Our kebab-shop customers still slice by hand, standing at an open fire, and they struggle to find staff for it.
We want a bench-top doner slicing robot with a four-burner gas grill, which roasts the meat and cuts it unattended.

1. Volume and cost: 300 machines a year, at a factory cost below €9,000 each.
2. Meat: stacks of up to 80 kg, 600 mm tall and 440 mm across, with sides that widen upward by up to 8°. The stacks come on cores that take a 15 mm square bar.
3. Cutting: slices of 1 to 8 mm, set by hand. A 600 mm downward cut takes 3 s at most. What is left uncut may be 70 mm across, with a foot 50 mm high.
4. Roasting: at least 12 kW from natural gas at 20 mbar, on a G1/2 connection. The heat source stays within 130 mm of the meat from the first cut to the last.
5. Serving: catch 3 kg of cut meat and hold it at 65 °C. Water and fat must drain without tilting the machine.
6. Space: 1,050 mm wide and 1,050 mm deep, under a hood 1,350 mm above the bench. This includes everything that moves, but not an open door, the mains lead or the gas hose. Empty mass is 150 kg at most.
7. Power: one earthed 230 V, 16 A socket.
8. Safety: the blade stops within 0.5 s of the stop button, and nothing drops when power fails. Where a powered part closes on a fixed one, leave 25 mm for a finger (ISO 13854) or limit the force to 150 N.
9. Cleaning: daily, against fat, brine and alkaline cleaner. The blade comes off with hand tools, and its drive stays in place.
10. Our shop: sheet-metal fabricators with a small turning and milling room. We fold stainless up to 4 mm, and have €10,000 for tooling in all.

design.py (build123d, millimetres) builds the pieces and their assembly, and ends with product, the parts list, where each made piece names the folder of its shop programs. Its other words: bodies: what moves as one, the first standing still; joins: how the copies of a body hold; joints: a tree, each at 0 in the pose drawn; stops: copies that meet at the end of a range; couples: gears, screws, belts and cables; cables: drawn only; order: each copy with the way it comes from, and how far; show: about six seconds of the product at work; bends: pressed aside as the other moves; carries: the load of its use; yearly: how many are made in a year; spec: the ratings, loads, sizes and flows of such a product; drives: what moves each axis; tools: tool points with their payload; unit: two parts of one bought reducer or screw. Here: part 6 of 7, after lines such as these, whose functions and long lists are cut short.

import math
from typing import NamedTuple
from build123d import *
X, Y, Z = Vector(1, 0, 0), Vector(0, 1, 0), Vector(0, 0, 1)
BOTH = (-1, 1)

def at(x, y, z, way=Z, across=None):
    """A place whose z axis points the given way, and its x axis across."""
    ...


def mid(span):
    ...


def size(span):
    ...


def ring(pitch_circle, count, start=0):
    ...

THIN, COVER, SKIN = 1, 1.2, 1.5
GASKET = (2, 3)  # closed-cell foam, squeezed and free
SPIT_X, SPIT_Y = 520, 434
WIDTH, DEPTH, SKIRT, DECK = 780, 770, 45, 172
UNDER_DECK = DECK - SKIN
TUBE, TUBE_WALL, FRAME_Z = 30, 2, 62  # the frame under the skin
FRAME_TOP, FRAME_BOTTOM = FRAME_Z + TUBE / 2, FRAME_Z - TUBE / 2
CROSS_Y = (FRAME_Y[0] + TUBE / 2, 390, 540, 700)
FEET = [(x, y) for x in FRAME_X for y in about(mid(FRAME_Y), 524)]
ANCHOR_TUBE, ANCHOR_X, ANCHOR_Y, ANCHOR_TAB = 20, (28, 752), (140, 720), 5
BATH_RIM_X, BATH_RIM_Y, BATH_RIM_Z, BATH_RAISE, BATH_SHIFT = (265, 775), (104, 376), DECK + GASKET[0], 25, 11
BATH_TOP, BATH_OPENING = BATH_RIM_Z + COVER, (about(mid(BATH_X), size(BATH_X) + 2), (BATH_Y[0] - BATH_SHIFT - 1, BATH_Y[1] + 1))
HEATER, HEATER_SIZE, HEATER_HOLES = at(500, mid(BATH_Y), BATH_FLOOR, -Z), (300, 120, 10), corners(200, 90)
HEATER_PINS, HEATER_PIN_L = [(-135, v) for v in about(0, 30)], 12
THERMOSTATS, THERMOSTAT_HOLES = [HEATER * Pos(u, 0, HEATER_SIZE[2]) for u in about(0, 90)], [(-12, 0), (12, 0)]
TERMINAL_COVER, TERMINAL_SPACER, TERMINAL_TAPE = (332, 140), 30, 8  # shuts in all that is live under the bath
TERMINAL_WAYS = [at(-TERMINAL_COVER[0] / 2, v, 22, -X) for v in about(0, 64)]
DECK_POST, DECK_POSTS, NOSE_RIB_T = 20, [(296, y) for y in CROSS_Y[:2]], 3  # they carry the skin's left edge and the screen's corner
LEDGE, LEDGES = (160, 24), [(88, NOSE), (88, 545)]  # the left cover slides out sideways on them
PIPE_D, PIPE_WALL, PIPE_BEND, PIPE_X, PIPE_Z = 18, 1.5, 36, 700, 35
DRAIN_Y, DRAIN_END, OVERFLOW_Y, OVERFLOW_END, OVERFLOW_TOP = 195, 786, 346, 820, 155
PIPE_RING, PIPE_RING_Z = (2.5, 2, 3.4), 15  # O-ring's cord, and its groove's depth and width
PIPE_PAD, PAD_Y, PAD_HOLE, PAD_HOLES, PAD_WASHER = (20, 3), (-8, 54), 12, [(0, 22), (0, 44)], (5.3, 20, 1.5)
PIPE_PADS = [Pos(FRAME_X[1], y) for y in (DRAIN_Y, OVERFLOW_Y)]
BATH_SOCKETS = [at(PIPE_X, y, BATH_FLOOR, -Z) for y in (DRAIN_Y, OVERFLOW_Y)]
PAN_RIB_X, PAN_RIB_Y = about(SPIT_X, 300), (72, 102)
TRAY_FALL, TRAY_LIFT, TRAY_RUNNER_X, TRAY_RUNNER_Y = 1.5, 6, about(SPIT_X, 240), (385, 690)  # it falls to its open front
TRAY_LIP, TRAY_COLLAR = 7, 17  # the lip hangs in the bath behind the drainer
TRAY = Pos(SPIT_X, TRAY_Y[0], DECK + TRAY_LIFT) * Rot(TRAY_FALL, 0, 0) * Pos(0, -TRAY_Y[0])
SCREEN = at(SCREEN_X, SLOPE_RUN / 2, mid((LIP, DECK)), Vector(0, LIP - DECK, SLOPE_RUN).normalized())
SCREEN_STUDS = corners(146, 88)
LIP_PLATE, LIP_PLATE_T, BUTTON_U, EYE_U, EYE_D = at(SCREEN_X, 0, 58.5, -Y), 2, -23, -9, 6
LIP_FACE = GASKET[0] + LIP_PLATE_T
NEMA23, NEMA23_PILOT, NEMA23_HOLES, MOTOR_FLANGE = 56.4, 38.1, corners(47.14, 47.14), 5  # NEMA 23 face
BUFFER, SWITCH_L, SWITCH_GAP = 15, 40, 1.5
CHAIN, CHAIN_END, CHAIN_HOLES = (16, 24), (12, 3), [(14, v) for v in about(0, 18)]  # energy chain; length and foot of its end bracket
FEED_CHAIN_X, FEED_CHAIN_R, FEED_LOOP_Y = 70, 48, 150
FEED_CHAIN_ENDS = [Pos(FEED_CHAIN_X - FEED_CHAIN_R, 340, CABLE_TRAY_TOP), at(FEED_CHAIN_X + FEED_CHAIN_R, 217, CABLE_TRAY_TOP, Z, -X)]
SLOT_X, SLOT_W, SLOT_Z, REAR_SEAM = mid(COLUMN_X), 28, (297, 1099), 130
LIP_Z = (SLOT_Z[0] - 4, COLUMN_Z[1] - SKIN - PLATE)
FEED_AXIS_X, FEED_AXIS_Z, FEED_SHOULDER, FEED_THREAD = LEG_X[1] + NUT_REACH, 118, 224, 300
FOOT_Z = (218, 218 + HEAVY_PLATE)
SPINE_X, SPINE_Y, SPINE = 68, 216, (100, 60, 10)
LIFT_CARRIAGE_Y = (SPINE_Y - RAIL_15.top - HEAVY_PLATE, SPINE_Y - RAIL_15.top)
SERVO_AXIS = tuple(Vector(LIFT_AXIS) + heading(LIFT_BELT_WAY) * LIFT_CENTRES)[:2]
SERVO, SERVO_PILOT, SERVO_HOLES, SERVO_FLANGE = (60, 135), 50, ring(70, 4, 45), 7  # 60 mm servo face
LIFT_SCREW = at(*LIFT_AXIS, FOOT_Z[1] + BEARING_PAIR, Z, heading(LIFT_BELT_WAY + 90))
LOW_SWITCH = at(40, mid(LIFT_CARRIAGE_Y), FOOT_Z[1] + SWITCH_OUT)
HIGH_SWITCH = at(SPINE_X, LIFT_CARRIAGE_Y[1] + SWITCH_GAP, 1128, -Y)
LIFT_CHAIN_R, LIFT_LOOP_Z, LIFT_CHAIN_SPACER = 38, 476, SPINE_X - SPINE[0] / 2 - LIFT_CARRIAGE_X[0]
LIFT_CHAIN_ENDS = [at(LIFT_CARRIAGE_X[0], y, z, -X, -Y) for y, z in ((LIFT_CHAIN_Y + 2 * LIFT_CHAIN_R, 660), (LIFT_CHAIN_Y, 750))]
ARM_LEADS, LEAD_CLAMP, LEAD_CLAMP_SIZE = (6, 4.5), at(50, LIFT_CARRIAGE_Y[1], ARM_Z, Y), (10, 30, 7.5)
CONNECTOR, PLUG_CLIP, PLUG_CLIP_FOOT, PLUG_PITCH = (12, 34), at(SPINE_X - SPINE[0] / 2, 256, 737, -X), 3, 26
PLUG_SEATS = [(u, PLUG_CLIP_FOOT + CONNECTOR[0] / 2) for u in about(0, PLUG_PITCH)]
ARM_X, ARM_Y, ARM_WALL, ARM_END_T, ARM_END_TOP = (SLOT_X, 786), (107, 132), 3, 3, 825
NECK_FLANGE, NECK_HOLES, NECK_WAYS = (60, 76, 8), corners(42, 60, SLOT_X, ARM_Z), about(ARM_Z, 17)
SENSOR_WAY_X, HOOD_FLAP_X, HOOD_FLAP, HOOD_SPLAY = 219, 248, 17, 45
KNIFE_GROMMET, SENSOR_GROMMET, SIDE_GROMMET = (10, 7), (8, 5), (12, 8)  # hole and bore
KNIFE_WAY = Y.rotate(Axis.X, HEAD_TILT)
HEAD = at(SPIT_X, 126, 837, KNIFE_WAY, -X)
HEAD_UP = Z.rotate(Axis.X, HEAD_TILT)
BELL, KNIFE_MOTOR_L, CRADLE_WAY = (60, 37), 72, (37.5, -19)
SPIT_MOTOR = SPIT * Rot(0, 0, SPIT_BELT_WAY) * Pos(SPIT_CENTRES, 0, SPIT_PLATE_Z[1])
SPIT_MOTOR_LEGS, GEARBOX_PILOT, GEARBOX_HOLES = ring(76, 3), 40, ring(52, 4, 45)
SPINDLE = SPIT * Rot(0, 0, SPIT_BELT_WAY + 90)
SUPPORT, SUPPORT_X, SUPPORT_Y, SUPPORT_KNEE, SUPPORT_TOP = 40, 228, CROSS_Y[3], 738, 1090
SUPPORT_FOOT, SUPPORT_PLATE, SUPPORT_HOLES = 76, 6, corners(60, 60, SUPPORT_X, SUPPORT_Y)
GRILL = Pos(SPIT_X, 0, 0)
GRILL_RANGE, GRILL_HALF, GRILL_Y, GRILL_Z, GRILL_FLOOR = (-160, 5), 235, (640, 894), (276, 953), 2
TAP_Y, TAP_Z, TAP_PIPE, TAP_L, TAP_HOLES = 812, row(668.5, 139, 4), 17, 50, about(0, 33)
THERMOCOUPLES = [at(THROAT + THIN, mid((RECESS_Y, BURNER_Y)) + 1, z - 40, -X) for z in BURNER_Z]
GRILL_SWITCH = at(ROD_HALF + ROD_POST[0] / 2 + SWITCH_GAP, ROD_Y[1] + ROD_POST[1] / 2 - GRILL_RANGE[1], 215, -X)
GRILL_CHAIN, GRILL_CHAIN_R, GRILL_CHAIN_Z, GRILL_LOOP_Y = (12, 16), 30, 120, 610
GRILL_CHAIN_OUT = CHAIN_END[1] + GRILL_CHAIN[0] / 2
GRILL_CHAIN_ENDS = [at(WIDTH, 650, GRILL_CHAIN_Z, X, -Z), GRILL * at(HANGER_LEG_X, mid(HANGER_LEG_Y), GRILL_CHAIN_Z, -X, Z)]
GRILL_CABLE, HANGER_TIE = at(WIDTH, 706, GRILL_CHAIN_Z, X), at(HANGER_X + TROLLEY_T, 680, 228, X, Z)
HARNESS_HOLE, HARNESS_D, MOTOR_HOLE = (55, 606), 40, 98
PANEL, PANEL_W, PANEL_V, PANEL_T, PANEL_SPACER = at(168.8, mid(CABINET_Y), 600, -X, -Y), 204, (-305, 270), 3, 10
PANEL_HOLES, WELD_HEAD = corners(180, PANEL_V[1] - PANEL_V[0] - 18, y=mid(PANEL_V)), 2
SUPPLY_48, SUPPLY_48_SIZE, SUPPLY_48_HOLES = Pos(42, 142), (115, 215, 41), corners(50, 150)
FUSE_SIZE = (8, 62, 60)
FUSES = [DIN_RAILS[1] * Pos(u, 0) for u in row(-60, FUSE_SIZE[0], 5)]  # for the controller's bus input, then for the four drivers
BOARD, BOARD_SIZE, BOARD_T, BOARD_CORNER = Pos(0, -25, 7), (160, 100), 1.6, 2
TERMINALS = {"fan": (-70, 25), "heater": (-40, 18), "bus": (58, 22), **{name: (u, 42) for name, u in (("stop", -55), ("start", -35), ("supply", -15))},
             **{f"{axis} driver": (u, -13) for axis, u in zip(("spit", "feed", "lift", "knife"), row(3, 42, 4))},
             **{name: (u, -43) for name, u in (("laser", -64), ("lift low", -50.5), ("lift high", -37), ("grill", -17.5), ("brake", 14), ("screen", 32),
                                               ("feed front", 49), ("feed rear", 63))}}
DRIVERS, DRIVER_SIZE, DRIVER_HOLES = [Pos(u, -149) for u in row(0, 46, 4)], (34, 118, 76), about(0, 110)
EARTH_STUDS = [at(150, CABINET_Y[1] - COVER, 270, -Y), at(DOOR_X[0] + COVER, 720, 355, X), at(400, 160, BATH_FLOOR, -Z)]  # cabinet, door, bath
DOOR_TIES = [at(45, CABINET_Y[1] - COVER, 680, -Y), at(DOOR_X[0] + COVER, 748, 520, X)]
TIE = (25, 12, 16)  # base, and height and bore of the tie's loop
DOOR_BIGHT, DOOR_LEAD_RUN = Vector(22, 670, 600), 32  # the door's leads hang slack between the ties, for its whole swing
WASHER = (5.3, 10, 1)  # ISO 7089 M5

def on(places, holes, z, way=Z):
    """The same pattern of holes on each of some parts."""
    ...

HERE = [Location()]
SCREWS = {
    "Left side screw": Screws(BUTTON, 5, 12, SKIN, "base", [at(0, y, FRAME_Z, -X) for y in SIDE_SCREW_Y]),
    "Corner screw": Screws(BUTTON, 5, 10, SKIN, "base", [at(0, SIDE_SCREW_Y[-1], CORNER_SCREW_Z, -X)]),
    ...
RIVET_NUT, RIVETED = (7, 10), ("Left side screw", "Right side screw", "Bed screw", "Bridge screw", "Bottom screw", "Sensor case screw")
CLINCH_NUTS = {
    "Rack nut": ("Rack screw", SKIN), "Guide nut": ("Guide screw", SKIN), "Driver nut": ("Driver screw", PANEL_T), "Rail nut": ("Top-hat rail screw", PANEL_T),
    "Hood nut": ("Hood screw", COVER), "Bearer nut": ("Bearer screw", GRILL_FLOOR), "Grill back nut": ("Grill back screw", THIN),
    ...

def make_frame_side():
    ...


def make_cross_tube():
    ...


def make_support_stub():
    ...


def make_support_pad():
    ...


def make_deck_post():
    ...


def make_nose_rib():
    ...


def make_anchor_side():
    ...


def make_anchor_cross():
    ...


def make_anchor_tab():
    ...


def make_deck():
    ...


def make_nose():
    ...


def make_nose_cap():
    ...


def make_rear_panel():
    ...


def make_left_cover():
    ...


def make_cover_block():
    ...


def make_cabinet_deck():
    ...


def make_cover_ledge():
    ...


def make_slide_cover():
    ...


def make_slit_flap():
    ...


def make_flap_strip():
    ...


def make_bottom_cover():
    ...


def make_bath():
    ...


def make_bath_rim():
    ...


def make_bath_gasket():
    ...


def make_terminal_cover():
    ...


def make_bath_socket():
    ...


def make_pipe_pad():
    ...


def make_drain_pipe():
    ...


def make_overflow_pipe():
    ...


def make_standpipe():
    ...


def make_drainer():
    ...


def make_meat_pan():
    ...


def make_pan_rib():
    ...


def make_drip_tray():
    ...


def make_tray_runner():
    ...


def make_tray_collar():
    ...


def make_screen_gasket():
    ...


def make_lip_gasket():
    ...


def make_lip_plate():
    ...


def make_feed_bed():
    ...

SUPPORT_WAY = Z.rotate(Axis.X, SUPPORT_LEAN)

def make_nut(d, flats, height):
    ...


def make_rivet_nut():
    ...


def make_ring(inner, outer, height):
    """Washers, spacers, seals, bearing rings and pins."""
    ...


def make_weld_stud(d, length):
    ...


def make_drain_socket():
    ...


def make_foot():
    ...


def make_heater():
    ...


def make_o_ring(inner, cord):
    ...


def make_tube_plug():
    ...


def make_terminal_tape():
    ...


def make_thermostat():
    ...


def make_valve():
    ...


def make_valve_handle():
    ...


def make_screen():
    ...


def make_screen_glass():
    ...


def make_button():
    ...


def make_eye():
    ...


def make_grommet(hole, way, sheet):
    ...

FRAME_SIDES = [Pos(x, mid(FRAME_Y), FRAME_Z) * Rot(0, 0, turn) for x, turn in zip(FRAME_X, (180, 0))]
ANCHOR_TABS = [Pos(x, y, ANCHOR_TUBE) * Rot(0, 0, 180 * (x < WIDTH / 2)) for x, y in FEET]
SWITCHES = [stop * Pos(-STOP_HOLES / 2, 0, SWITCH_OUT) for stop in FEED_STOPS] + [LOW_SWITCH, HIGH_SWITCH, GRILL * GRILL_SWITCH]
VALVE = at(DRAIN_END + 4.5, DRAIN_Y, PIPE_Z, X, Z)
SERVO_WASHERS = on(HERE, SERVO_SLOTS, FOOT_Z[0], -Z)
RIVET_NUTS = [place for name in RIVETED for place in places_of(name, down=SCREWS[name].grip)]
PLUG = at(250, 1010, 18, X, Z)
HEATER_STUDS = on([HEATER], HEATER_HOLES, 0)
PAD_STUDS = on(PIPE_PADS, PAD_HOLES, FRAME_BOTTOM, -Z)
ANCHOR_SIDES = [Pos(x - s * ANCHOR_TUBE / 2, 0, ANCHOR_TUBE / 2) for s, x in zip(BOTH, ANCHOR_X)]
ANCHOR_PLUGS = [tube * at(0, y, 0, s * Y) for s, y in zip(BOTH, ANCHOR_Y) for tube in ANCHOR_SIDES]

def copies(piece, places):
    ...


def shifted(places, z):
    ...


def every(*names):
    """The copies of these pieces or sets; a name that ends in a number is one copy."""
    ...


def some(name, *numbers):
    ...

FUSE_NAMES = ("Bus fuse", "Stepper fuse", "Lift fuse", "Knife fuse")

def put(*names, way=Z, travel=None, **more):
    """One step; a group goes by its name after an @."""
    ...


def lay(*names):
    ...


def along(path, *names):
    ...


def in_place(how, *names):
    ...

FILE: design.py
def by_way(copies, ways, travel):
    """A step for the copies that come from each way."""
    steps = {}
    for copy, way in zip(copies, ways):
        steps.setdefault(tuple(round(c, 5) for c in way), []).append(copy)
    return [{"put": names, "from": list(way), "travel": travel} for way, names in steps.items()]


def screw_ways(name):
    return [Plane(SCREWS[name].frame * place).z_dir for place in SCREWS[name].places]


def drive(*names, only=slice(None), travel=None):
    return [step for name in names for step in by_way(every(name)[only], screw_ways(name)[only], travel or SCREWS[name].length + 2)]


def earth(k, way):
    return [step for name in ("stud", "lug", "lock washer", "nut") for step in put(f"Earth {name}-{k}", way=way, travel=30)]


def clinch(*names):
    return [step for name in names for step in by_way(every(name), [-way for way in screw_ways(CLINCH_NUTS[name][0])], 6)]


def group(name, *steps):
    return [{"group": name, "steps": [step for more in steps for step in more]}]


def bearing(k, way, travel):
    return put(f"Bearing outer ring-{k}", f"Bearing inner ring-{k}", way=way, travel=travel)


SCREEN_WAY = Plane(SCREEN).z_dir
GAS_PIPES = [f"{n} gas pipe" for n in ("First", "Second", "Third", "Fourth")]
ORDER = [
    # Frame
    *lay("Cross tube"), *put("Frame side-1", way=-X, travel=40), *put("Frame side-2", way=X, travel=40),
    *put("Support stub", travel=40), *put("Support pad", travel=20), *put("Weld nut", way=-Z, travel=20),
    *put("Deck post", travel=20), *put("Nose rib", way=-Y, travel=20), *put("Pad stud", way=-Z, travel=10),
    *by_way(every("Rivet nut")[:-2], [Plane(place).z_dir for place in RIVET_NUTS], RIVET_NUT[1] + 2),
    # Feed
    *group("feed slide", lay("Feed carriage"), put("Gusset-1", travel=20), drive("Gusset screw", only=slice(4)), put("Leg", way=X, travel=30),
           drive("Leg screw"), put("Nut housing-1", way=X, travel=30), drive("Feed nut housing screw"),
           put("Feed ball screw", "Feed ball nut", way=Y, travel=140), drive("Feed nut screw"),
           put("Bearing housing-1", way=-Y, travel=90), bearing(1, -Y, 80), bearing(2, -Y, 80), put("Lock nut-1", way=-Y, travel=70),
           put("Feed bearing plate", way=-Y, travel=70), drive("Feed bearing screw"),
           put("End bearing outer ring-1", "End bearing inner ring-1", way=Y, travel=20), put("Feed end plate", way=Y, travel=30)),
    *[step for k, way in ((1, Y), (2, -Y)) for step in group(
        f"stop {k}", lay(f"Stop block-{k}"), put(f"Buffer-{k}", f"Limit switch-{k}", way=way, travel=45), put(f"Switch nut-{k}", way=way, travel=16))],
    *group("feed", lay("Feed bed"), put("Upright dowel", travel=15), put("Feed rail", travel=30), drive("Feed rail screw"),
           put(*some("Feed block", 1, 3), way=-Y, travel=100), put(*some("Feed block", 2, 4), way=Y, travel=320),
           put("Feed motor plate", travel=20), put("@feed slide", travel=60), put(*every("Plain washer")[:-4], travel=10), drive("Feed block screw"),
           put("Feed chain spacer", travel=10), put("Chain end-2", travel=10), drive("Feed chain screw"),
           drive("Upright screw"), put("Coupling-1", way=-Y, travel=60), put("Feed motor", "Feed motor shaft", way=-Y, travel=40),
           drive("Feed motor screw", "Feed coupling screw"), put("@stop 1", travel=70), put("@stop 2", travel=70), drive("Stop screw"),
           group("cable tray", lay("Cable tray"), clinch("Tray chain nut"), put("Chain end-1", travel=10), drive("Tray chain screw")),
           put("@cable tray", travel=20), put("Cover standoff", travel=20), drive("Cable tray screw"),
           put("Cabinet pillar", travel=20), drive("Pillar screw"), put("Motor standoff", travel=20)),
    *put("@feed", travel=120), *drive("Bed screw"),
    # Spit drive
    *put("Spit bridge", travel=20), *drive("Bridge screw"), *put("Spit standoff", travel=20),
    *group("spindle", lay("Spit spindle"), put("Spit seal", way=-Z, travel=150), put("Taper cone", way=-Z, travel=140)),
    *group("hub", lay("Spit housing"), put("Taper cup", travel=40), put("@spindle", travel=150),
           put("Spit bearing outer ring", "Spit bearing inner ring", way=-Z, travel=60), put("Spit plate", way=-Z, travel=50), drive("Spit housing screw"),
           put("Spit key", way=Plane(SPINDLE).x_dir, travel=10), put("Spit pulley", way=-Z, travel=40), drive("Spit pulley screw")),

    *put("@hub", travel=60), *drive("Spit plate screw"),
    *group("spit drive", lay("Spit motor", "Spit motor shaft"), put("Spit motor plate", way=-Z, travel=40), drive("Gearbox screw"),
           put("Gearbox pulley", way=-Z, travel=40), drive("Gearbox pulley screw")),
    *put("@spit drive", travel=60), *in_place("wound", "Spit belt"),
    *[step for screw, leg in zip(every("Motor plate screw"), on([SPIT_MOTOR], SPIT_MOTOR_LEGS, 0))
      for step in along([Z * 40, leg.position - SPIT_MOTOR.position], screw)],
    # Skin of the base
    *group("skin", lay("Deck"), clinch("Rack nut", "Guide nut", "Bath nut", "Side chain nut"), put("Nose", way=-Y, travel=20),
           put("Nose cap-1", way=-X, travel=20), put("Nose cap-2", way=X, travel=20), put("Rear panel", way=Y, travel=20), put("Cover block", way=-X, travel=20),
           put("Pedestal", travel=20), put("Cover ledge-1", way=-Z, travel=10), put("Rod post", travel=20), drive("Rod post screw"),
           put("Screen gasket", way=SCREEN_WAY, travel=10),
           put("Screen", "Screen glass", way=SCREEN_WAY, travel=40), put("Screen nut", way=-SCREEN_WAY, travel=12),
           put("Lip gasket", way=-Y, travel=10), put("Lip plate", way=-Y, travel=10), put("Remote button", way=-Y, travel=30),
           put("Button nut", way=Y, travel=20), put("Remote eye", way=-Y, travel=20), put("Side grommet", "Grill chain end-1", way=X, travel=10),
           drive("Side chain screw")),
    *put("@skin", travel=300), *drive("Right side screw"),
    *group("slide cover", lay("Slide cover"), clinch("Flap nut")), *put("@slide cover", travel=50), *drive("Slide cover screw"),
    *group("cabinet deck", lay("Cabinet deck"), put("Cover ledge-2", way=-Z, travel=10)), *put("@cabinet deck", travel=160),
    *put("Hub shell", travel=120), *drive("Hub shell screw"), *put("Hub cap", travel=60), *drive("Hub cap screw"),
    *put("Drive pin", way=Plane(SPINDLE).y_dir, travel=50),
    *group("top support", lay("Support foot"), put("Support post", travel=20), put("Support slant", way=SUPPORT_WAY, travel=40),
           put("Support beam", way=X, travel=50), put("Support end", way=X, travel=20), put("Keeper guide", way=X, travel=20),
           put("Keeper dowel", way=X, travel=25)),
    *put("@top support", travel=20), *drive("Support screw"),
    # Cabinet
    *group("cabinet", lay("Cabinet floor"), put("Cabinet wall", travel=20), put("Cabinet top", travel=20),
           put("Cabinet stud", way=-X, travel=30), earth(1, -Y), put("Door collar-1", way=-X, travel=15), put("Door collar-2", way=-X, travel=15)),
    *put("@cabinet", travel=160), *along([Z * 35, -X * 180], "Cabinet screw"), *along([Z * 25, -X * 100], "Floor grommet"),
    *put("Gland", way=Y, travel=20), *put("Gland nut", way=-Y, travel=15),
    *put("Panel spacer", way=-X, travel=200),
    *group("panel", lay("Panel"), put("Board standoff", way=X, travel=15), clinch("Driver nut", "Rail nut"),
           put("Large supply", "Small supply", "Top-hat rail", "Long top-hat rail", way=-X, travel=20),
           drive("Large supply screw", "Small supply screw", "Top-hat rail screw"), put("Controller", way=-X, travel=20), drive("Board screw"),
           put("Stepper driver", "Servo driver", "Knife driver", way=-X, travel=20), drive("Driver screw"),
           put("Breaker", "Contactor", "Terminals", "Safety relay", "Heater relay", way=-X, travel=20),
           *[put(copy, way=-X, travel=70) for copy in every(*FUSE_NAMES)]),
    *put("@panel", way=-X, travel=200), *put("Cabinet nut", way=-X, travel=15), *along([-Y * 30, -X * 90], "Cable tie mount-1"),
    *group("door", lay("Door"), put("Vent", way=-X, travel=10), put("Hinge cap", "Hinge pin", way=Y, travel=20), put("Fan stud", way=X, travel=20), earth(2, X),
           put("Fan", way=X, travel=40), put("Fan nut", way=X, travel=10), put("Door gasket", "Cable tie mount-2", way=X, travel=30),
           put("Main switch", "Main switch knob", way=-X, travel=20), put("Main contacts", way=X, travel=20),
           put("Stop plate", way=-X, travel=10), put("Stop button", way=-X, travel=20), put("Stop contacts", way=X, travel=20),
           put("Lock barrel", "Lock plug", way=-X, travel=30), put("Lock barrel nut", way=X, travel=25), put("Lock cam", way=X, travel=6),
           drive("Cam screw", "Upper cam screw")),
    *along([Y * 11, -X * 80], "@door"),
    # Column
    *group("lift screw", lay("Lift ball screw", "Lift ball nut"), put("Nut housing-2", travel=400), drive("Lift nut screw"),
           put("Bearing housing-2", way=-Z, travel=70), bearing(3, -Z, 70), bearing(4, -Z, 70), put("Lock nut-2", way=-Z, travel=60),
           put("End bearing outer ring-2", "End bearing inner ring-2", travel=20)),
    *group("spine", lay("Spine"), put("Lift rail", way=-Y, travel=20), drive("Lift rail screw"),
           put(*some("Lift block", 1, 3), way=-Z, travel=550), put(*some("Lift block", 2, 4), travel=350),
           put("Limit switch-4", way=-Y, travel=45), put("Switch nut-4", way=-Y, travel=30),
           put("Lift chain spacer", way=-X, travel=10), put("Chain end-3", "Plug clip", way=-X, travel=10), drive("Spine chain screw", "Plug clip screw")),
    *group("arm", lay("Arm tube"), put("Arm end", way=X, travel=10), put("Neck", way=Y, travel=30),
           put("Neck flange", way=Y, travel=10), put("Shield lug", way=-Z, travel=10), put("Cradle", way=HEAD_UP, travel=40),
           put("Head plate", way=HEAD_UP, travel=20), put(*every("Rivet nut")[-2:], "Sensor grommet", way=-Z, travel=15),
           put("Cradle grommet", way=HEAD_UP, travel=15)),
    *[step for k in (1, 2) for step in group(f"lip {k}", lay(f"Lip holder-{k}"), put(f"Slot lip-{k}", travel=size(LIP_Z) + 5))],
    *group("servo", lay("Servo", "Servo shaft"), put("Servo key", way=Plane(LIFT_SCREW).x_dir, travel=30), put("Servo pulley", way=-Z, travel=35),
           drive("Servo pulley screw", travel=30)),
    *group("column", lay("Foot plate"), put("@servo", travel=60), drive("Servo screw"),
           put(*every("Plain washer")[-4:], way=-Z, travel=15), put(*every("Hexagon nut")[-4:], way=-Z, travel=15),
           put("Buffer-3", "Limit switch-3", travel=45),
           put("Switch nut-3", travel=16), put("@spine", travel=150), drive("Spine foot screw"), put("@lift screw", travel=70), drive("Lift bearing screw"),
           group("lift carriage", lay("Lift carriage"), put("Chain end-4", way=-X, travel=10), put("Lead clamp", way=Y, travel=10),
                 drive("Lift chain screw", "Lead clamp screw")),
           put("@lift carriage", way=-Y, travel=30), drive("Lift block screw", "Lift nut housing screw"),
           put("Lift key", way=Plane(LIFT_SCREW).x_dir, travel=6), put("Lift pulley", way=-Z, travel=35), drive("Lift pulley screw"), in_place("wound", "Lift belt"),
           put("Gusset-2", way=-Z, travel=20), drive("Gusset screw", only=slice(4, None)),
           put("@arm", way=-Y, travel=40), drive("Neck screw"), put("Slot sill", way=-Y, travel=30), put("@lip 1", way=-X, travel=80), put("@lip 2", way=X, travel=90),
           put("Column post", travel=20), put("Sill", way=-Z, travel=20), drive("Post foot screw"),
           put("Top plate", travel=20), drive("Spine top screw", "Post top screw"), put("Buffer-4", way=-Z, travel=12)),
    *put("Left cover", way=-X, travel=180), *drive("Left side screw", "Corner screw"),
    *put("@column", travel=80), *drive("Foot plate screw"),
    *put("Knife connector-2", "Sensor connector", way=-X, travel=30),
    *group("left shell", lay("Left shell"), put("Column floor", way=-Z, travel=10)), *put("@left shell", way=-X, travel=180), *drive("Left shell screw"),
    *put("Right shell", way=X, travel=120), *drive("Right shell screw"), *put("Column cap", travel=10), *drive("Column cap screw"),
    *put("Slit flap", way=X, travel=60), *put("Flap strip", travel=10), *drive("Flap screw"),
    # Bath and its pipes
    *group("bath", lay("Bath"), put("Bath rim", "Standpipe", travel=10), put("Bath socket", "Heater stud", way=-Z, travel=20), earth(3, -Z),
           put("Pipe ring", way=-Z, travel=20), put("Heater", "Terminal tape", way=-Z, travel=20), put("Cover spacer", way=-Z, travel=10),
           put("Thermostat", "Cut-out", way=-Z, travel=20), drive("Thermostat screw"),
           group("terminal cover", lay("Terminal cover"), put("Cover grommet", way=-X, travel=10)), put("@terminal cover", way=-Z, travel=45),
           drive("Terminal cover screw")),
    *along([Z * BATH_RAISE, -Y * BATH_SHIFT, Z * 90], "Bath gasket"), *along([Z * BATH_RAISE, -Y * BATH_SHIFT, Z * 90], "@bath"), *drive("Bath screw"),
    *group("drain", lay("Drain pipe"), put("Pipe pad-1", travel=10), put("Drain socket", way=X, travel=20),
           put("Drain cock", "Drain handle", way=X, travel=20)),
    *group("overflow", lay("Overflow pipe"), put("Pipe pad-2", travel=10)), *put("@drain", way=-Z, travel=70), *put("@overflow", way=-Z, travel=70),
    *put("Pad washer", way=-Z, travel=15), *put(*every("Hexagon nut")[:4], way=-Z, travel=15),
    # Sensor, knife head and shield
    *group("sensor", lay("Sensor case"), clinch("Hood nut"), put("Laser sensor", way=-X, travel=50), drive("Sensor screw"),
           put("Sensor hood", way=Y, travel=20), drive("Hood screw")),
    *put("@sensor", way=-Z, travel=20), *put("Sensor case screw", way=-Z, travel=100),
    *group("knife", lay("Knife housing"), bearing(5, -KNIFE_WAY, 25), bearing(6, -KNIFE_WAY, 20), put("Knife seal", way=KNIFE_WAY, travel=15),
           put("Knife spindle", way=KNIFE_WAY, travel=60), put("Blade pin", way=KNIFE_WAY, travel=10), put("Lock nut-3", way=-KNIFE_WAY, travel=25),
           put("Bell dowel", "Guide bush", "Steady bush", way=-KNIFE_WAY, travel=20),
           group("guard slide", lay("Guard slide"), put("Guide pin", way=-KNIFE_WAY, travel=15),
                 put("Guard pin-1", way=X, travel=15), put("Guard pin-2", way=-X, travel=15)),
           put("@guard slide", way=KNIFE_WAY, travel=55), drive("Guide stop screw"), put("Setting spring-1", way=-KNIFE_WAY, travel=10),
           put("Setting screw-1", way=-KNIFE_WAY, travel=40), put("Setting clip-1", way=HEAD_UP, travel=20)),
    *put("@knife", way=KNIFE_WAY, travel=40), *put("Coupling-2", way=-KNIFE_WAY, travel=20), *drive("Knife coupling screw", only=slice(1, 2)),
    *put("Bell", way=-KNIFE_WAY, travel=45), *put("Knife motor", "Knife motor shaft", way=-KNIFE_WAY, travel=30), *drive("Knife motor screw"),
    *drive("Knife coupling screw", only=slice(1), travel=30), *put("Knife connector-1", way=-X, travel=30),
    *put("Motor cover", way=-KNIFE_WAY, travel=130), *drive("Motor cover screw"),
    *put("Blade", way=KNIFE_WAY, travel=10), *put("Blade screw", way=KNIFE_WAY, travel=15),
    *group("guard", lay("Guard band"), put("Guard face", way=KNIFE_WAY, travel=10)), *put("@guard", way=HEAD_UP, travel=140),
    *put("Gauge", way=-HEAD_UP, travel=60), *put("Guard screw-1", way=X, travel=25), *put("Guard screw-2", way=-X, travel=25),
    *put("Setting spring-2", way=-Y, travel=10), *put("Setting screw-2", way=-Y, travel=40), *put("Setting clip-2", way=-Z, travel=12),
    *group("shield", lay("Shield"), put("Mark plate", way=X, travel=10), put("Shield stud", "Shield hook", way=-X, travel=10),
           put("Shield block", way=-X, travel=35), put("Shield nut", way=-X, travel=12)),
    *put("@shield", way=Y, travel=35), *put("Shield pin", way=Y, travel=55),
    # Underside and trays
    *put("Bottom cover", way=-Z, travel=60), *drive("Bottom screw"),
    *group("anchor frame", lay("Anchor cross"), put("Anchor side-1", way=-X, travel=20), put("Anchor side-2", way=X, travel=20), put("Anchor tab", travel=10),
           by_way(every("Anchor plug"), [Plane(place).z_dir for place in ANCHOR_PLUGS], 15)),
    *group("stand", lay("Foot"), put("Lower foot nut", travel=45), put("@anchor frame", travel=60), put("Upper foot nut", travel=35)),
    *put("@stand", way=-Z, travel=30),
    *put("Drainer", travel=20), *group("meat pan", lay("Meat pan"), put("Pan rib", way=-Z, travel=20)), *put("@meat pan", travel=20),
    *group("drip tray", lay("Drip tray"), put("Tray collar", travel=30), put("Tray runner", way=-Z, travel=10)),
    *along([Z * (TRAY_LIP - THIN), Y * 200], "@drip tray"),
    # Grill
    *[step for k, name in enumerate(GAS_PIPES, 1) for step in [
        *group(f"jet {k}", lay(f"Jet holder-{k}"), put(f"Jet-{k}", way=-X, travel=10)),
        *group(f"pipe {k}", lay(name), put(f"Outlet nut-{k}", way=-Y, travel=15), put(f"Pipe screw-{k}", way=-X, travel=25), put(f"Olive-{k}", way=-X, travel=15)),
        *group(f"burner {k}", lay(f"Burner box-{k}"), put(f"Venturi-{k}", way=X, travel=100), put(f"Plaque seat-{k}", way=-Y, travel=25),
               put(f"Plaque bed-{k}", way=-Y, travel=25), put(f"Plaque packing-{k}", way=-Y, travel=20),
               put(*some("Plaque", 2 * k - 1, 2 * k), way=-Y, travel=20), put(f"Burner gasket-{k}", way=-Y, travel=10),
               put(f"@jet {k}", way=X, travel=20), put(f"@pipe {k}", way=X, travel=20))]],
    *[step for k, name in ((1, "Left wing"), (3, "Right wing")) for step in group(
        name, lay(name), put(f"Wing tab-{k}", travel=10), put(f"Wing tab-{k + 1}", way=-Z, travel=10))],
    *group("gas rail", lay("Manifold"), put("Manifold cap", travel=10), put("Gas inlet", way=Y, travel=10), put("Gas stub", way=Y, travel=10),
           put("Inlet nut", way=Y, travel=30), put("Gas tap", "Tap plug", way=Y, travel=15)),
    *group("grill", lay("Grill floor"), clinch("Bearer nut", "Lower wing nut"), put("Grill left side", "Grill right side", travel=20), clinch("Grill back nut"),
           put("Burner frame", way=Y, travel=20), put("Grill roof", travel=20), clinch("Upper wing nut"),
           along([X * 42, Y * 200], "Thermocouple"), put("Thermocouple nut", way=-X, travel=20), put("Grill handle", way=X, travel=10),
           along([-X * 30, Y * 220], "Handle screw"),
           along([-X * 42, Y * 200], "@gas rail"), drive("Tap screw"),
           *[along([Y * 16, -X * 14, Y * 180], f"@burner {k}") for k in range(1, 5)], drive("Burner screw"),
           put("Gas knob", way=X, travel=30), put("Grill back", way=Y, travel=45), drive("Grill back screw"), put("Inlet back nut", way=Y, travel=40),
           put("@Left wing", way=-Y, travel=60), put("@Right wing", way=-Y, travel=60), put("Wing washer-1", way=-X, travel=70),
           put("Wing washer-2", way=X, travel=70), put("Wing spring", way=-Z, travel=10), put("Wing bush", way=-Z, travel=10), drive("Upper wing pin", "Lower wing pin"),
           group("trolley", lay("Trolley"), put("Trolley rib", "Bearer", travel=20), put("Ball bush", way=-Z, travel=20), drive("Bush screw"),
                 put("Guide rod", way=-Y, travel=260)),
           put("@trolley", way=-Z, travel=30), drive("Bearer screw")),
    *put("@grill", travel=60), *drive("Rod screw"),
    *put("Rack spacer", way=X, travel=10), *put("Rack", way=X, travel=10), *drive("Rack screw"),
    *group("grill drive", lay("Hanger"), put("Grill motor", "Grill motor shaft", travel=32), drive("Worm motor screw"), put("Cable tie mount-3", way=X, travel=30),
           group("slip hub", lay("Slip hub"), *[put(name, way=-Z, travel=30) for name in (
               "Friction washer-1", "Pinion", "Friction washer-2", "Pressure washer", "Slip spring", "Slip nut")]),
           put("@slip hub", way=-Z, travel=30), drive("Pinion screw"), put("Limit switch-5", way=X, travel=45), put("Switch nut-5", way=-X, travel=20),
           put("Grill chain end-2", way=-Z, travel=40), drive("Hanger chain screw"), put("Chain nut", way=-X, travel=6)),
    *put("@grill drive", way=X, travel=60), *drive("Hanger screw"),
    *group("drive box", lay("Drive box"), put("Pull rod", way=-Y, travel=20), put("Pull rod nut-1", way=-Y, travel=330), put("Pull rod nut-2", way=Y, travel=15)),
    *put("@drive box", way=X, travel=90), *drive("Drive box screw"), *put("Box knob", way=-Y, travel=15),
    *put("Rod guide", way=-Y, travel=30), *drive("Guide screw"), *put("Pull knob", way=-Y, travel=20),
    # Spit
    *group("spit", lay("Spit foot"), put("Spit bar", travel=10), put("Spit tip", travel=10), put("Meat plate", travel=720)), *put("@spit", travel=25),
    *group("keeper bracket", lay("Keeper bracket"), put("Keeper lug", way=X, travel=10)), *along([Z * 17.5, X * 10, Z * 60], "@keeper bracket"),
    *put("Keeper screw", way=X, travel=25), *drive("Keeper stop screw", travel=25),
    *group("keeper", lay("Keeper"), put("Keeper bush", way=-Z, travel=20)), *put("@keeper", travel=70),
    *put("Plug", travel=40),
]


# ---------------------------------------------------------------- Joints, drives and wiring

def joint(name, kind, on, place, travel=None, moves=None, axis=None, **more):
    """A joint at a place, about or along its z unless an axis is given."""
    return {"name": name, "type": kind, "on": on, "moves": moves or name, "at": list(place.position), "axis": list(axis or Plane(place).z_dir),
            **({"range": list(travel)} if travel else {}), **more}


def cable(d, *legs, finish="black rubber", radius=None):
    """A cable through corners, which are rounded to its bending radius or to their fourth number. Each leg is a body and the corners on it."""
    bodies, path, radii = zip(*[(body, Vector(tuple(p)[:3]), (*p, radius or 3.3 * d)[3]) for body, *points in legs for p in points])
    ways = [(b - a).normalized() for a, b in zip(path, path[1:])]
    through = [(bodies[0], path[0], ways[0])]
    for body, p, r, before, after in zip(bodies[1:], path[1:], radii[1:], ways, ways[1:]):
        back = r * math.tan(math.radians(before.get_angle(after) / 2))
        through += [(body, p - before * back, before), (body, p + after * back, after)] if back > 0.1 else [(body, p, after)]
    through.append((bodies[-1], path[-1], ways[-1]))
    return {"d": d, "finish": finish, "through": [[body, list(p), list(way)] for body, p, way in through]}


def plugged(whole, connectors):
    """The lengths of a cable, which meet in the middle of the connectors on its straights."""
    lengths = [[whole["through"][0]]]
    for start, end in zip(whole["through"], whole["through"][1:]):
        a, b = Vector(start[1]), Vector(end[1])
        for middle in ((place * Pos(0, 0, CONNECTOR[1] / 2)).position for place in connectors):
            if (middle - a).length + (b - middle).length < (b - a).length + 0.01:
                lengths[-1].append([end[0], list(middle), start[2]])
                lengths.append([lengths[-1][-1]])
        lengths[-1].append(end)
    return [{**whole, "through": through} for through in lengths]


def on_panel(u, v, w):
    return (PANEL * Pos(u, v, w)).position


def in_head(x, y, z):
    return (HEAD * Pos(x, y, z)).position


DRIVER_Y = [on_panel(*place.position).Y - 6 for place in DRIVERS]
DRIVER_X = on_panel(0, 0, DRIVER_SIZE[2] + 10).X
DROPS = [Vector(HARNESS_HOLE) + Vector(p) for p in ring(25, 9) + ring(9, 4)]  # the cables' places in the floor grommet
EARTH_LUGS = [(stud * Pos(*edge, WELD_HEAD + 1)).position for stud, edge in zip(EARTH_STUDS, ((0, 5), (0, 5), (-5, 0)))]
HEATER_ENDS = [(HEATER * Pos(u, v, HEATER_SIZE[2] + HEATER_PIN_L / 2)).position for u, v in HEATER_PINS]
SUPPLY_X = on_panel(0, 0, SUPPLY_48_SIZE[2]).X
SLIT_X, BEHIND_SPINE, BEHIND_CARRIAGE, RISERS = 184, 283, LIFT_CARRIAGE_Y[1] + ARM_LEADS[0] / 2, (50, 58)
MOTOR_LEAD = (37.5, 5)  # beside the knife motor, in the head
SPINE_PLUGS = [Pos((PLUG_CLIP * Pos(u, CONNECTOR[1] / 2, w)).position) for u, w in PLUG_SEATS]
KNIFE_CONNECTORS, SENSOR_CONNECTORS = [HEAD * Pos(*MOTOR_LEAD, -76), SPINE_PLUGS[1]], SPINE_PLUGS[:1]
FUSE_FACES = [(PANEL * place * Pos(0, 0, FUSE_SIZE[2])).position for place in FUSES]
COVER_WAYS = [[(HEATER * way * Pos(0, 0, w)).position for w in (out, -16)] for way, out in zip(TERMINAL_WAYS, (57, 54))]


def drop(k, z):
    return DROPS[k] + Z * z


def from_driver(n, k, z):
    """From a driver's terminals down to the floor grommet."""
    return [(DRIVER_X, DRIVER_Y[n], z), (DROPS[k].X, DRIVER_Y[n], z), (DROPS[k].X, DRIVER_Y[n], 360), drop(k, 300)]


def terminal(name, x):
    """From a terminal of the controller straight out to x."""
    start = (PANEL * BOARD * Pos(*TERMINALS[name], BOARD_T + 6)).position
    return [start, Vector(x, start.Y, start.Z)]


def from_board(name, k, x=None):
    """From a terminal of the controller down to the floor grommet."""
    start, out = terminal(name, x or DROPS[k].X)
    return [start, out, (out.X, out.Y, 360), drop(k, 300)]


def to_door(start, u, v, end):
    """Down through the tie on the cabinet's wall, round the bight that the opening door draws out, and on through the tie on the door."""
    runs = ((15, -DOOR_LEAD_RUN), (DOOR_LEAD_RUN, -15))
    wall, door = ([(mount * Pos(u, along, TIE[1] + v)).position for along in run] for mount, run in zip(DOOR_TIES, runs))
    return ("base", *start, *wall, DOOR_BIGHT + Vector(u, -v)), ("door", *door, *end)


def chain(bodies, ends, way, loop, radius, d=CHAIN[0], middle=CHAIN[1] / 2):
    """An energy chain between its brackets."""
    mouths = [(end * Pos(0, 0, middle)).position + way * CHAIN_END[0] / 2 for end in ends]
    turns = [mouth + way * abs(mouth.dot(way) + loop) for mouth in mouths]
    return cable(d, (bodies[0], mouths[0], *turns), (bodies[1], mouths[1]), finish="black plastic", radius=radius)


def to_column(start, k, y, u, v):
    """Through the feed's energy chain, u outside its middle and v above its side, and up through the slit behind the leg."""
    tray, slide = ((end * Pos(-u, 0, v)).position for end in FEED_CHAIN_ENDS)
    loop = FEED_LOOP_Y - u
    return (("base", *start, drop(k, tray.Z), (tray.X, 440, tray.Z), tray, (tray.X, loop, tray.Z), (slide.X, loop, tray.Z)),
            ("column", slide, (slide.X, y, tray.Z), (SLIT_X, y, tray.Z)))


def to_arm(start, k, y, u, v, z, s):
    """On up behind the spine, down through its plug and the lift's energy chain, and behind the carriage into the neck."""
    base, column = to_column(start, k, y, u, v)
    spine, carriage = ((end * Pos(0, 0, CHAIN[1] / 2 - 4 * s)).position for end in LIFT_CHAIN_ENDS)
    across, over, rising, behind, plug = 408 + 8 * s, 806 + 6 * s, RISERS[s > 0], BEHIND_CARRIAGE, SPINE_PLUGS[s < 0].position
    return (base, (*column, (SLIT_X, y, 340), (SLIT_X - 25, BEHIND_SPINE, across), (rising, BEHIND_SPINE, across), (rising, BEHIND_SPINE, over),
                   (plug.X, BEHIND_SPINE, over), (plug.X, plug.Y, over - 38), plug - Z * 8,
                   spine + Z * 20, spine, (spine.X, spine.Y, LIFT_LOOP_Z), (spine.X, carriage.Y, LIFT_LOOP_Z)),
            ("arm", carriage, (carriage.X, behind, z), (SLOT_X, behind, z)))


def to_grill(start):
    """Out of the base's side, round the grill's energy chain, and up behind the hanger's leg to its tie."""
    fixed, moving = ((end * Pos(0, 0, GRILL_CHAIN_OUT)).position for end in GRILL_CHAIN_ENDS)
    inside, outside = ((GRILL_CABLE * Pos(0, 0, w)).position for w in (-80, 23))
    tie = [(GRILL * HANGER_TIE * Pos(0, v, TIE[1])).position for v in (-25, 40)]
    return (("base", *start, inside, outside, outside - Y * 27, fixed + Y * 15, fixed),
            ("grill", *[(end.X, GRILL_LOOP_Y, end.Z, GRILL_CHAIN_R) for end in (fixed, moving)], moving, moving + Y * 24,
             (moving.X, moving.Y + 24, tie[0].Z), *tie))


# Supplies: 230 V 16 A plug, main switch, breaker C10 with 30 mA trip. From there:
#   24 V 3.2 A, always on: controller, screen, sensor, switches, fan, safety relay, coils, brake, grill motor
#   48 V 21 A, through both contactors in series: the four drivers. At full speed they draw 3.5 A for the lift (9 A at its peak),
#     3.5 A for the knife (8 A) and 1.5 A for each stepper: 10 A at their ratings, and 20 A if all peak together. The controller reads this rail.
#     A 2 x 4 mm2 lead bears the supply's whole 21 A to five fuse terminals, and each branch has its own fuse (IEC 60204-1, 7.2):
#     lift 10 A and knife 7.5 A on 1.5 mm2, each stepper 3 A on 0.5 mm2, and the controller's bus input 1 A on 0.25 mm2.
#   230 V 2.2 A, through the heater relay, which the controller switches from the screen: thermostat, cut-out and the bath's heater
# Earth: from the terminals to a stud each on cabinet, door and bath. Column, arm and grill carry 48 V at most.
# Stop button: each of its two contacts feeds a channel of the safety relay. The instant contacts cut the 24 V of the knife driver's run input
#   (the blade is braked in 0.2 s), of the lift's brake and of the grill's bridge; the delayed ones drop both contactors after 0.5 s.
#   It starts again only on the controller's start output, and only if both contactors' mirror contacts have closed.
# Spit stepper, 2.8 A: Stepper driver-1, 6 mm cable.
# Feed stepper, 2.8 A, with its encoder: Stepper driver-2, 6 mm hybrid cable. At 150 N over its friction the driver stops it and signals its alarm.
# Lift servo, 6 A and 18 A peak in its windings, with its encoder and brake: Servo driver, 7 mm hybrid cable. The brake's 24 V passes the driver's
#   own brake contact, which is closed only while the servo holds: a trip or a loss of 48 V applies the brake without the controller, which reads it too.
#   At 150 N beyond the arm's weight, up or down, the driver stops the lift and signals its alarm.
# Knife motor, 3.5 A and 8 A peak, with its Hall sensors: Knife driver, 6 mm hybrid cable. The lift slows when the driver's speed signal drops.
# Grill motor, 0.6 A and 2.5 A stalled, with its encoder and home switch: the controller's bridge and inputs, 6 mm cable in an energy chain.
#   The grill follows the meat and stays by it during a cut, since shield and sensor pass outside its wings.
# Limits of the lift: past 165 mm of feed it stops 25 mm above its lower end, and past 185 mm also 45 mm below its upper end.
# Laser sensor: analogue input, 4.5 mm cable. Feed and lift switches: inputs, 3 mm cables. Screen, with remote button and eye: RS-485, 5 mm cable.
# Fan: the controller's fan output, 3 mm cable. Each thermocouple holds its own gas tap open, by a 2 mm lead.
# The cables in the energy chains are made for them, down to a radius of 5 diameters.
CABLES = [
    # Mains
    cable(8, ("base", (PLUG * Pos(0, 0, -30)).position, (96, 1010, 18), (96, 880, 18), (96, 860, 292), (96, 730, 292), (140, 695, 292), (140, 695, 319))),
    cable(3, ("base", (150, 702, 319), (150, 702, 304), (150, EARTH_LUGS[0].Y, 304), EARTH_LUGS[0]), finish="green plastic"),
    cable(2.5, *to_door([(124, 680, 348), (70, 680, 348), (45, 720, 368), (45, 720, 745), (45, 772, 745)], 0, 0, [(-3.8, 720, 420), EARTH_LUGS[1]]),
          finish="green plastic"),
    cable(3, ("base", (124, 645, 348), (DROPS[12].X, 645, 348), drop(12, 300), drop(12, 92), (100, 551, 92), (276, 551, 96), (276, 160, 96), (370, 160, 104), EARTH_LUGS[2]),
          finish="green plastic"),
    cable(5, *to_door([(124, 690, 348), (75, 690, 348), (48, 725, 368), (48, 725, 735), (48, 769, 735)], 3, 3, [(8, 751, 440), (25, 690, 402), (25, 663, 402)])),
    cable(5, *to_door([(125, 744, 731), (125, 744, 765), (42, 769, 765)], -3, 3, [(8, 745, 470), (25, 642, 470), (25, 642, 423)])),
    cable(4, ("base", (120, 752, 649), (120, 752, 632), (75, 752, 632), (75, 752, 790), (138, 752, 790))),
    cable(3, ("base", (125, 735, 649), (125, 735, 635), (125, 712, 635), (125, 712, 649))),
    cable(3, ("base", (125, 719, 731), (125, 719, 745), (125, 696, 745), (125, 696, 731))),
    cable(4, ("base", (122, 697, 649), (122, 697, 632), (90, 670, 632), (90, 620, 748), (SUPPLY_X, 620, 748))),
    # The bath's heater; its leads are long enough to lift the bath out
    cable(4, ("base", (135, 752, 649), (135, 759, 620), (135, 759, 382), (135, 698, 382), (135, 698, 365))),
    cable(4, ("base", (145, 631, 319), (145, 631, 285), (145, 592.5, 285), (145, 592.5, 301))),
    cable(3.5, ("base", (101, 592.5, 335), (DROPS[0].X, 592.5, 335), drop(0, 300), drop(0, 96), (100, 556, 96), (277, 556, 96), *COVER_WAYS[0],
                (THERMOSTATS[0] * Pos(0, -32, 16)).position, (THERMOSTATS[0] * Pos(0, -4, 16)).position)),
    cable(3.5, ("base", (THERMOSTATS[0] * Pos(0, 4, 16)).position, (THERMOSTATS[1] * Pos(0, 4, 16)).position)),
    cable(3.5, ("base", (THERMOSTATS[1] * Pos(0, -4, 16)).position, (545, 275, 86), (490, 270, 95), (400, HEATER_ENDS[0].Y, 96), HEATER_ENDS[0])),
    cable(3.5, ("base", (101, 592.5, 349), (DROPS[11].X, 592.5, 349), drop(11, 300), drop(11, 101), (100, 561, 101), (280, 561, 101),
                *COVER_WAYS[1], HEATER_ENDS[1]), finish="blue plastic"),
    # Low voltage in the cabinet
    cable(9, ("base", (SUPPLY_X, 590, 655), (84, 590, 655), (84, 700, 643), (84, 768, 643), (78, 768, 400), (76, 755, 332), FUSE_FACES[0] - Z * 10),
          finish="red plastic", radius=27),
    *[cable(d, ("base", face + Z * 12, (x, face.Y, face.Z + 12), (x, face.Y, 395), (x, y + 12, 435), (x, y + 12, 470), (DRIVER_X, y, 470)), finish="red plastic")
      for d, x, face, y in zip((4, 4, 6, 6), (64, 64, 56, 56), FUSE_FACES[1:], DRIVER_Y)],
    cable(3, ("base", FUSE_FACES[0] + Z * 12, (72, FUSE_FACES[0].Y, 354), (72, 756, 520), (100, 640, 545), *terminal("bus", 100)[::-1]), finish="red plastic"),
    cable(4, ("base", (138, 690, 770), (85, 690, 770), *terminal("supply", 85)[::-1]), finish="red plastic"),
    *[cable(4, ("base", *terminal(f"{axis} driver", 70), (70, y, 490), (DRIVER_X, y, 490)), finish="grey plastic")
      for axis, y in zip(("spit", "feed", "lift", "knife"), DRIVER_Y)],
    cable(3, ("base", *terminal("brake", 66), (66, DRIVER_Y[2], 450), (DRIVER_X, DRIVER_Y[2], 450)), finish="red plastic"),
    cable(3, ("base", *terminal("heater", 76), (76, 572, 560), (76, 572, 365), (90, 592.5, 356), (101, 592.5, 356)), finish="red plastic"),
    *[cable(3, ("base", *terminal(name, 36), (36, 613, 560), (36, 613, z), (79, 613, z)), finish="red plastic") for name, z in (("stop", 356), ("start", 348))],
    cable(4, ("base", (79, 613, 340), (52, 613, 340), (52, 705, 520), (52, 705, 690), (101, 712, 690)), finish="red plastic"),
    cable(3, ("base", (101, 715, 700), (86, 715, 700), (86, 694, 700), (101, 694, 700)), finish="red plastic"),
    cable(4, *to_door([(79, 613, 332), (60, 613, 332), (60, 700, 400), (60, 735, 725), (48, 775, 725)], 3, -3, [(2, 751, 485), (10, 588, 485), (10, 588, 423)]),
          finish="red plastic"),
    cable(3, *to_door([*terminal("fan", 54), (50, 742, 715), (42, 775, 715)], -3, -3, [(2, 745, 330), (5, 681, 330), (5, 681, 291)])),
    # Drives and sensors of the base
    cable(6, ("base", (DRIVER_X, DRIVER_Y[0], 420), (56, DRIVER_Y[0], 420), (56, 700, 330), (SPIT_MOTOR * Pos(0, 0, 160)).position,
              (SPIT_MOTOR * Pos(0, 0, 126)).position)),
    cable(6, ("base", *from_driver(1, 4, 420), drop(4, 148), (42, 550, 158), (8, 500, 160), (8, 88, 160), (120, 88, 150), (170, 88, 125),
              (FEED_AXIS_X - NEMA23 / 2, 88, 125))),
    cable(3, ("base", *from_board("feed rear", 9), drop(9, 122), (90, 585, 122), (SWITCHES[1] * Pos(0, 0, -SWITCH_L)).position)),
    cable(3, ("base", *from_board("feed front", 10), drop(10, 152), (30, 560, 145), (6, 556, 143), (6, 104, 143), (45, 68, 122), (70, 68, 122),
              (SWITCHES[0] * Pos(0, 0, -SWITCH_L)).position)),
    cable(5, ("base", *from_board("screen", 5, 52), drop(5, 150), (40, 556, 154), (6.5, 548, 152), (6.5, 98, 152), (SCREEN * Pos(-50, 25, -45)).position,
              (SCREEN * Pos(-50, 25, GASKET[0] - 28)).position)),
    cable(3, ("base", (SCREEN * Pos(BUTTON_U, -20, GASKET[0] - 28)).position, (SCREEN * Pos(BUTTON_U, -20, -42)).position, (LIP_PLATE * Pos(BUTTON_U, 0, -50)).position,
              (LIP_PLATE * Pos(BUTTON_U, 0, LIP_FACE - 20)).position)),
    cable(2, ("base", *[(SCREEN * Pos(EYE_U, -20, w)).position for w in (GASKET[0] - 28, -42)],
              *[(LIP_PLATE * Pos(EYE_U, 0, w)).position for w in (-50, LIP_FACE - 14)])),
    chain(("grill", "base"), GRILL_CHAIN_ENDS[::-1], -Y, GRILL_LOOP_Y, GRILL_CHAIN_R, GRILL_CHAIN[0], GRILL_CHAIN_OUT),
    cable(6, *to_grill([*from_board("grill", 2), drop(2, 108), (110, 595, 108), (640, 597, 112)]), ("grill", (816, 630, 201)), radius=18),
    cable(3, ("grill", (826, 630, 201), (830, 630, 215), (830, 739, 215), (GRILL * GRILL_SWITCH * Pos(0, 0, -SWITCH_L)).position)),
    # Column and arm
    chain(("base", "column"), FEED_CHAIN_ENDS, -Y, FEED_LOOP_Y, FEED_CHAIN_R), chain(("column", "arm"), LIFT_CHAIN_ENDS, -Z, LIFT_LOOP_Z, LIFT_CHAIN_R),
    cable(7, *to_column(from_driver(2, 6, 420), 6, 266.5, 2.5, 7.5), ("column", (SLIT_X, 266.5, 400), (150, 283, 460), (SPINE_X, 283, 460), (*SERVO_AXIS, 410),
                                                                     (*SERVO_AXIS, FOOT_Z[1] + SERVO[1])), radius=21),
    cable(3, *to_column(from_board("lift high", 8), 8, 283.3, -4, 13), ("column", (SLIT_X, 283.3, 480), (90, 283.3, 520), (SPINE_X, 260, 600),
                                                                       (SPINE_X, 260, 1128), (HIGH_SWITCH * Pos(0, 0, -SWITCH_L)).position), radius=21),
    cable(3, *to_column(from_board("lift low", 3), 3, 286.8, -4, 17.5), ("column", (SLIT_X, 286.8, 184), (40, 270, 184), (40, 182, 184),
                                                                        (LOW_SWITCH * Pos(0, 0, -SWITCH_L)).position)),
    *plugged(cable(ARM_LEADS[0], *to_arm(from_driver(3, 7, 440), 7, 273.5, 2.5, 15, NECK_WAYS[0], -1),
                   ("arm", (SLOT_X, 116, NECK_WAYS[0]), (260, 114, NECK_WAYS[0]), (400, 116, 776), in_head(CRADLE_WAY[0], -58, CRADLE_WAY[1]),
                    in_head(*MOTOR_LEAD, CRADLE_WAY[1]), in_head(*MOTOR_LEAD, -84), in_head(28, 5, -108))), KNIFE_CONNECTORS),
    *plugged(cable(ARM_LEADS[1], *to_arm(from_board("laser", 1), 1, 279.2, -3.8, 7.5, NECK_WAYS[1], 1),
                   ("arm", (SLOT_X, 122, NECK_WAYS[1]), (SENSOR_WAY_X, mid(ARM_Y), NECK_WAYS[1]), (SENSOR_WAY_X, mid(ARM_Y), 722), (SENSOR_WAY_X, 155, 722))),
             SENSOR_CONNECTORS),
    # Flame failure
    *[cable(2, ("grill", (GRILL * probe * Pos(0, 0, -5)).position, (GRILL * probe * Pos(0, 0, -36)).position, (SPIT_X + 128, 742, probe.position.Z - 12),
                (SPIT_X + 128, 800, probe.position.Z - 12),
                (SPIT_X + 120, TAP_Y, z), (SPIT_X + GRILL_HALF - THIN - 62, TAP_Y, z)), finish="copper") for probe, z in zip(THERMOCOUPLES, TAP_Z)],
]


if __name__ == "__main__":
    assembly = Compound(children=[
        *copies(make_frame_side(), FRAME_SIDES),  # Frame side
        *copies(make_cross_tube(), [Pos(0, y, FRAME_Z) for y in CROSS_Y]),  # Cross tube
        Pos(SUPPORT_X, SUPPORT_Y, FRAME_TOP) * make_support_stub(),  # Support stub-1
        Pos(SUPPORT_X, SUPPORT_Y, UNDER_DECK - SUPPORT_PLATE) * make_support_pad(),  # Support pad-1

        *copies(make_deck_post(), on(HERE, DECK_POSTS, FRAME_TOP)),  # Deck post
        Location() * make_nose_rib(),  # Nose rib-1
        *copies(make_pipe_pad(), PIPE_PADS),  # Pipe pad
        *copies(make_weld_stud(5, 12), PAD_STUDS),  # Pad stud
        *copies(make_ring(*PAD_WASHER), shifted(PAD_STUDS, PIPE_PAD[1])),  # Pad washer
        *copies(make_nut(10, 17, 8), on(HERE, FEET, FRAME_BOTTOM, -Z)),  # Weld nut
        *copies(make_rivet_nut(), RIVET_NUTS),  # Rivet nut
        *copies(make_foot(), on(HERE, FEET, 0)),  # Foot
        *copies(make_nut(10, 16, 5), on(HERE, FEET, ANCHOR_TUBE + ANCHOR_TAB)),  # Foot nut
        *copies(make_nut(10, 16, 5), [at(x, y, ANCHOR_TUBE, -Z, Y) for x, y in FEET]),  # Foot nut
        *copies(make_anchor_side(), ANCHOR_SIDES),  # Anchor side
        *copies(make_tube_plug(), ANCHOR_PLUGS),  # Anchor plug
        *copies(make_anchor_cross(), [Pos(0, y - s * ANCHOR_TUBE / 2, ANCHOR_TUBE / 2) for s, y in zip(BOTH, ANCHOR_Y)]),  # Anchor cross
        *copies(make_anchor_tab(), ANCHOR_TABS),  # Anchor tab
        Location() * make_deck(),  # Deck-1
        Location() * make_nose(),  # Nose-1
        *copies(make_nose_cap(), [Pos(x, 0) for x in (0, WIDTH - SKIN)]),  # Nose cap
        Location() * make_rear_panel(),  # Rear panel-1
        Location() * make_cover_block(),  # Cover block-1
        Location() * make_left_cover(),  # Left cover-1
        Location() * make_slide_cover(),  # Slide cover-1
        Location() * make_cabinet_deck(),  # Cabinet deck-1
        *copies(make_cover_ledge(), on(HERE, LEDGES, UNDER_DECK - SKIN)),  # Cover ledge
        Location() * make_slit_flap(),  # Slit flap-1
        Location() * make_flap_strip(),  # Flap strip-1
        Location() * make_bottom_cover(),  # Bottom cover-1
        Location() * make_bath(),  # Bath-1
        Location() * make_bath_rim(),  # Bath rim-1
        Location() * make_bath_gasket(),  # Bath gasket-1
        Pos(PIPE_X, OVERFLOW_Y) * make_standpipe(),  # Standpipe-1
        *copies(make_bath_socket(), BATH_SOCKETS),  # Bath socket
        *copies(make_o_ring(PIPE_D - 0.5, PIPE_RING[0]), shifted(BATH_SOCKETS, PIPE_RING_Z)),  # Pipe ring
        HEATER * make_heater(),  # Heater-1
        *copies(make_weld_stud(5, 16), HEATER_STUDS),  # Heater stud
        *copies(make_nut(5, 8, 4.7), shifted(PAD_STUDS, PIPE_PAD[1] + PAD_WASHER[2]) + shifted(SERVO_WASHERS, WASHER[2])),  # Hexagon nut
        THERMOSTATS[0] * make_thermostat(),  # Thermostat-1
        THERMOSTATS[1] * make_thermostat(),  # Cut-out-1
        *copies(make_nut(5, 10, TERMINAL_SPACER), shifted(HEATER_STUDS, HEATER_SIZE[2])),  # Cover spacer
        HEATER * make_terminal_tape(),  # Terminal tape-1
        HEATER * make_terminal_cover(),  # Terminal cover-1
        *copies(make_grommet(*SENSOR_GROMMET, THIN), [HEATER * way for way in TERMINAL_WAYS]),  # Cover grommet
        Pos(0, DRAIN_Y) * make_drain_pipe(),  # Drain pipe-1
        Pos(0, OVERFLOW_Y) * make_overflow_pipe(),  # Overflow pipe-1
        at(DRAIN_END, DRAIN_Y, PIPE_Z, X) * make_drain_socket(),  # Drain socket-1
        VALVE * make_valve(),  # Drain cock-1
        VALVE * at(0, 0, 24, X, Y) * make_valve_handle(),  # Drain handle-1
        Location() * make_drainer(),  # Drainer-1
        Pos(SPIT_X, 0, BATH_TOP + THIN) * make_meat_pan(),  # Meat pan-1
        *copies(make_pan_rib(), [Pos(x, 0, DECK) for x in PAN_RIB_X]),  # Pan rib
        TRAY * make_drip_tray(),  # Drip tray-1
        TRAY * make_tray_collar(),  # Tray collar-1
        *copies(make_tray_runner(), [Pos(x, 0, DECK) for x in TRAY_RUNNER_X]),  # Tray runner
        SCREEN * make_screen_gasket(),  # Screen gasket-1
        SCREEN * Pos(0, 0, GASKET[0]) * make_screen(),  # Screen-1
        SCREEN * Pos(0, 0, GASKET[0]) * make_screen_glass(),  # Screen glass-1
        *copies(make_nut(4, 7, 3.2), on([SCREEN], SCREEN_STUDS, -SKIN, -Z)),  # Screen nut
        LIP_PLATE * make_lip_gasket(),  # Lip gasket-1
        LIP_PLATE * Pos(0, 0, GASKET[0]) * make_lip_plate(),  # Lip plate-1
        LIP_PLATE * Pos(BUTTON_U, 0, LIP_FACE) * make_button(),  # Remote button-1
        LIP_PLATE * Pos(EYE_U, 0, LIP_FACE) * make_eye(),  # Remote eye-1
        LIP_PLATE * at(BUTTON_U, 0, -SKIN, -Z) * make_nut(12, 14, 3),  # Button nut-1
        GRILL_CABLE * make_grommet(*SIDE_GROMMET, SKIN),  # Side grommet-1
        Location() * make_feed_bed(),  # Feed bed-1
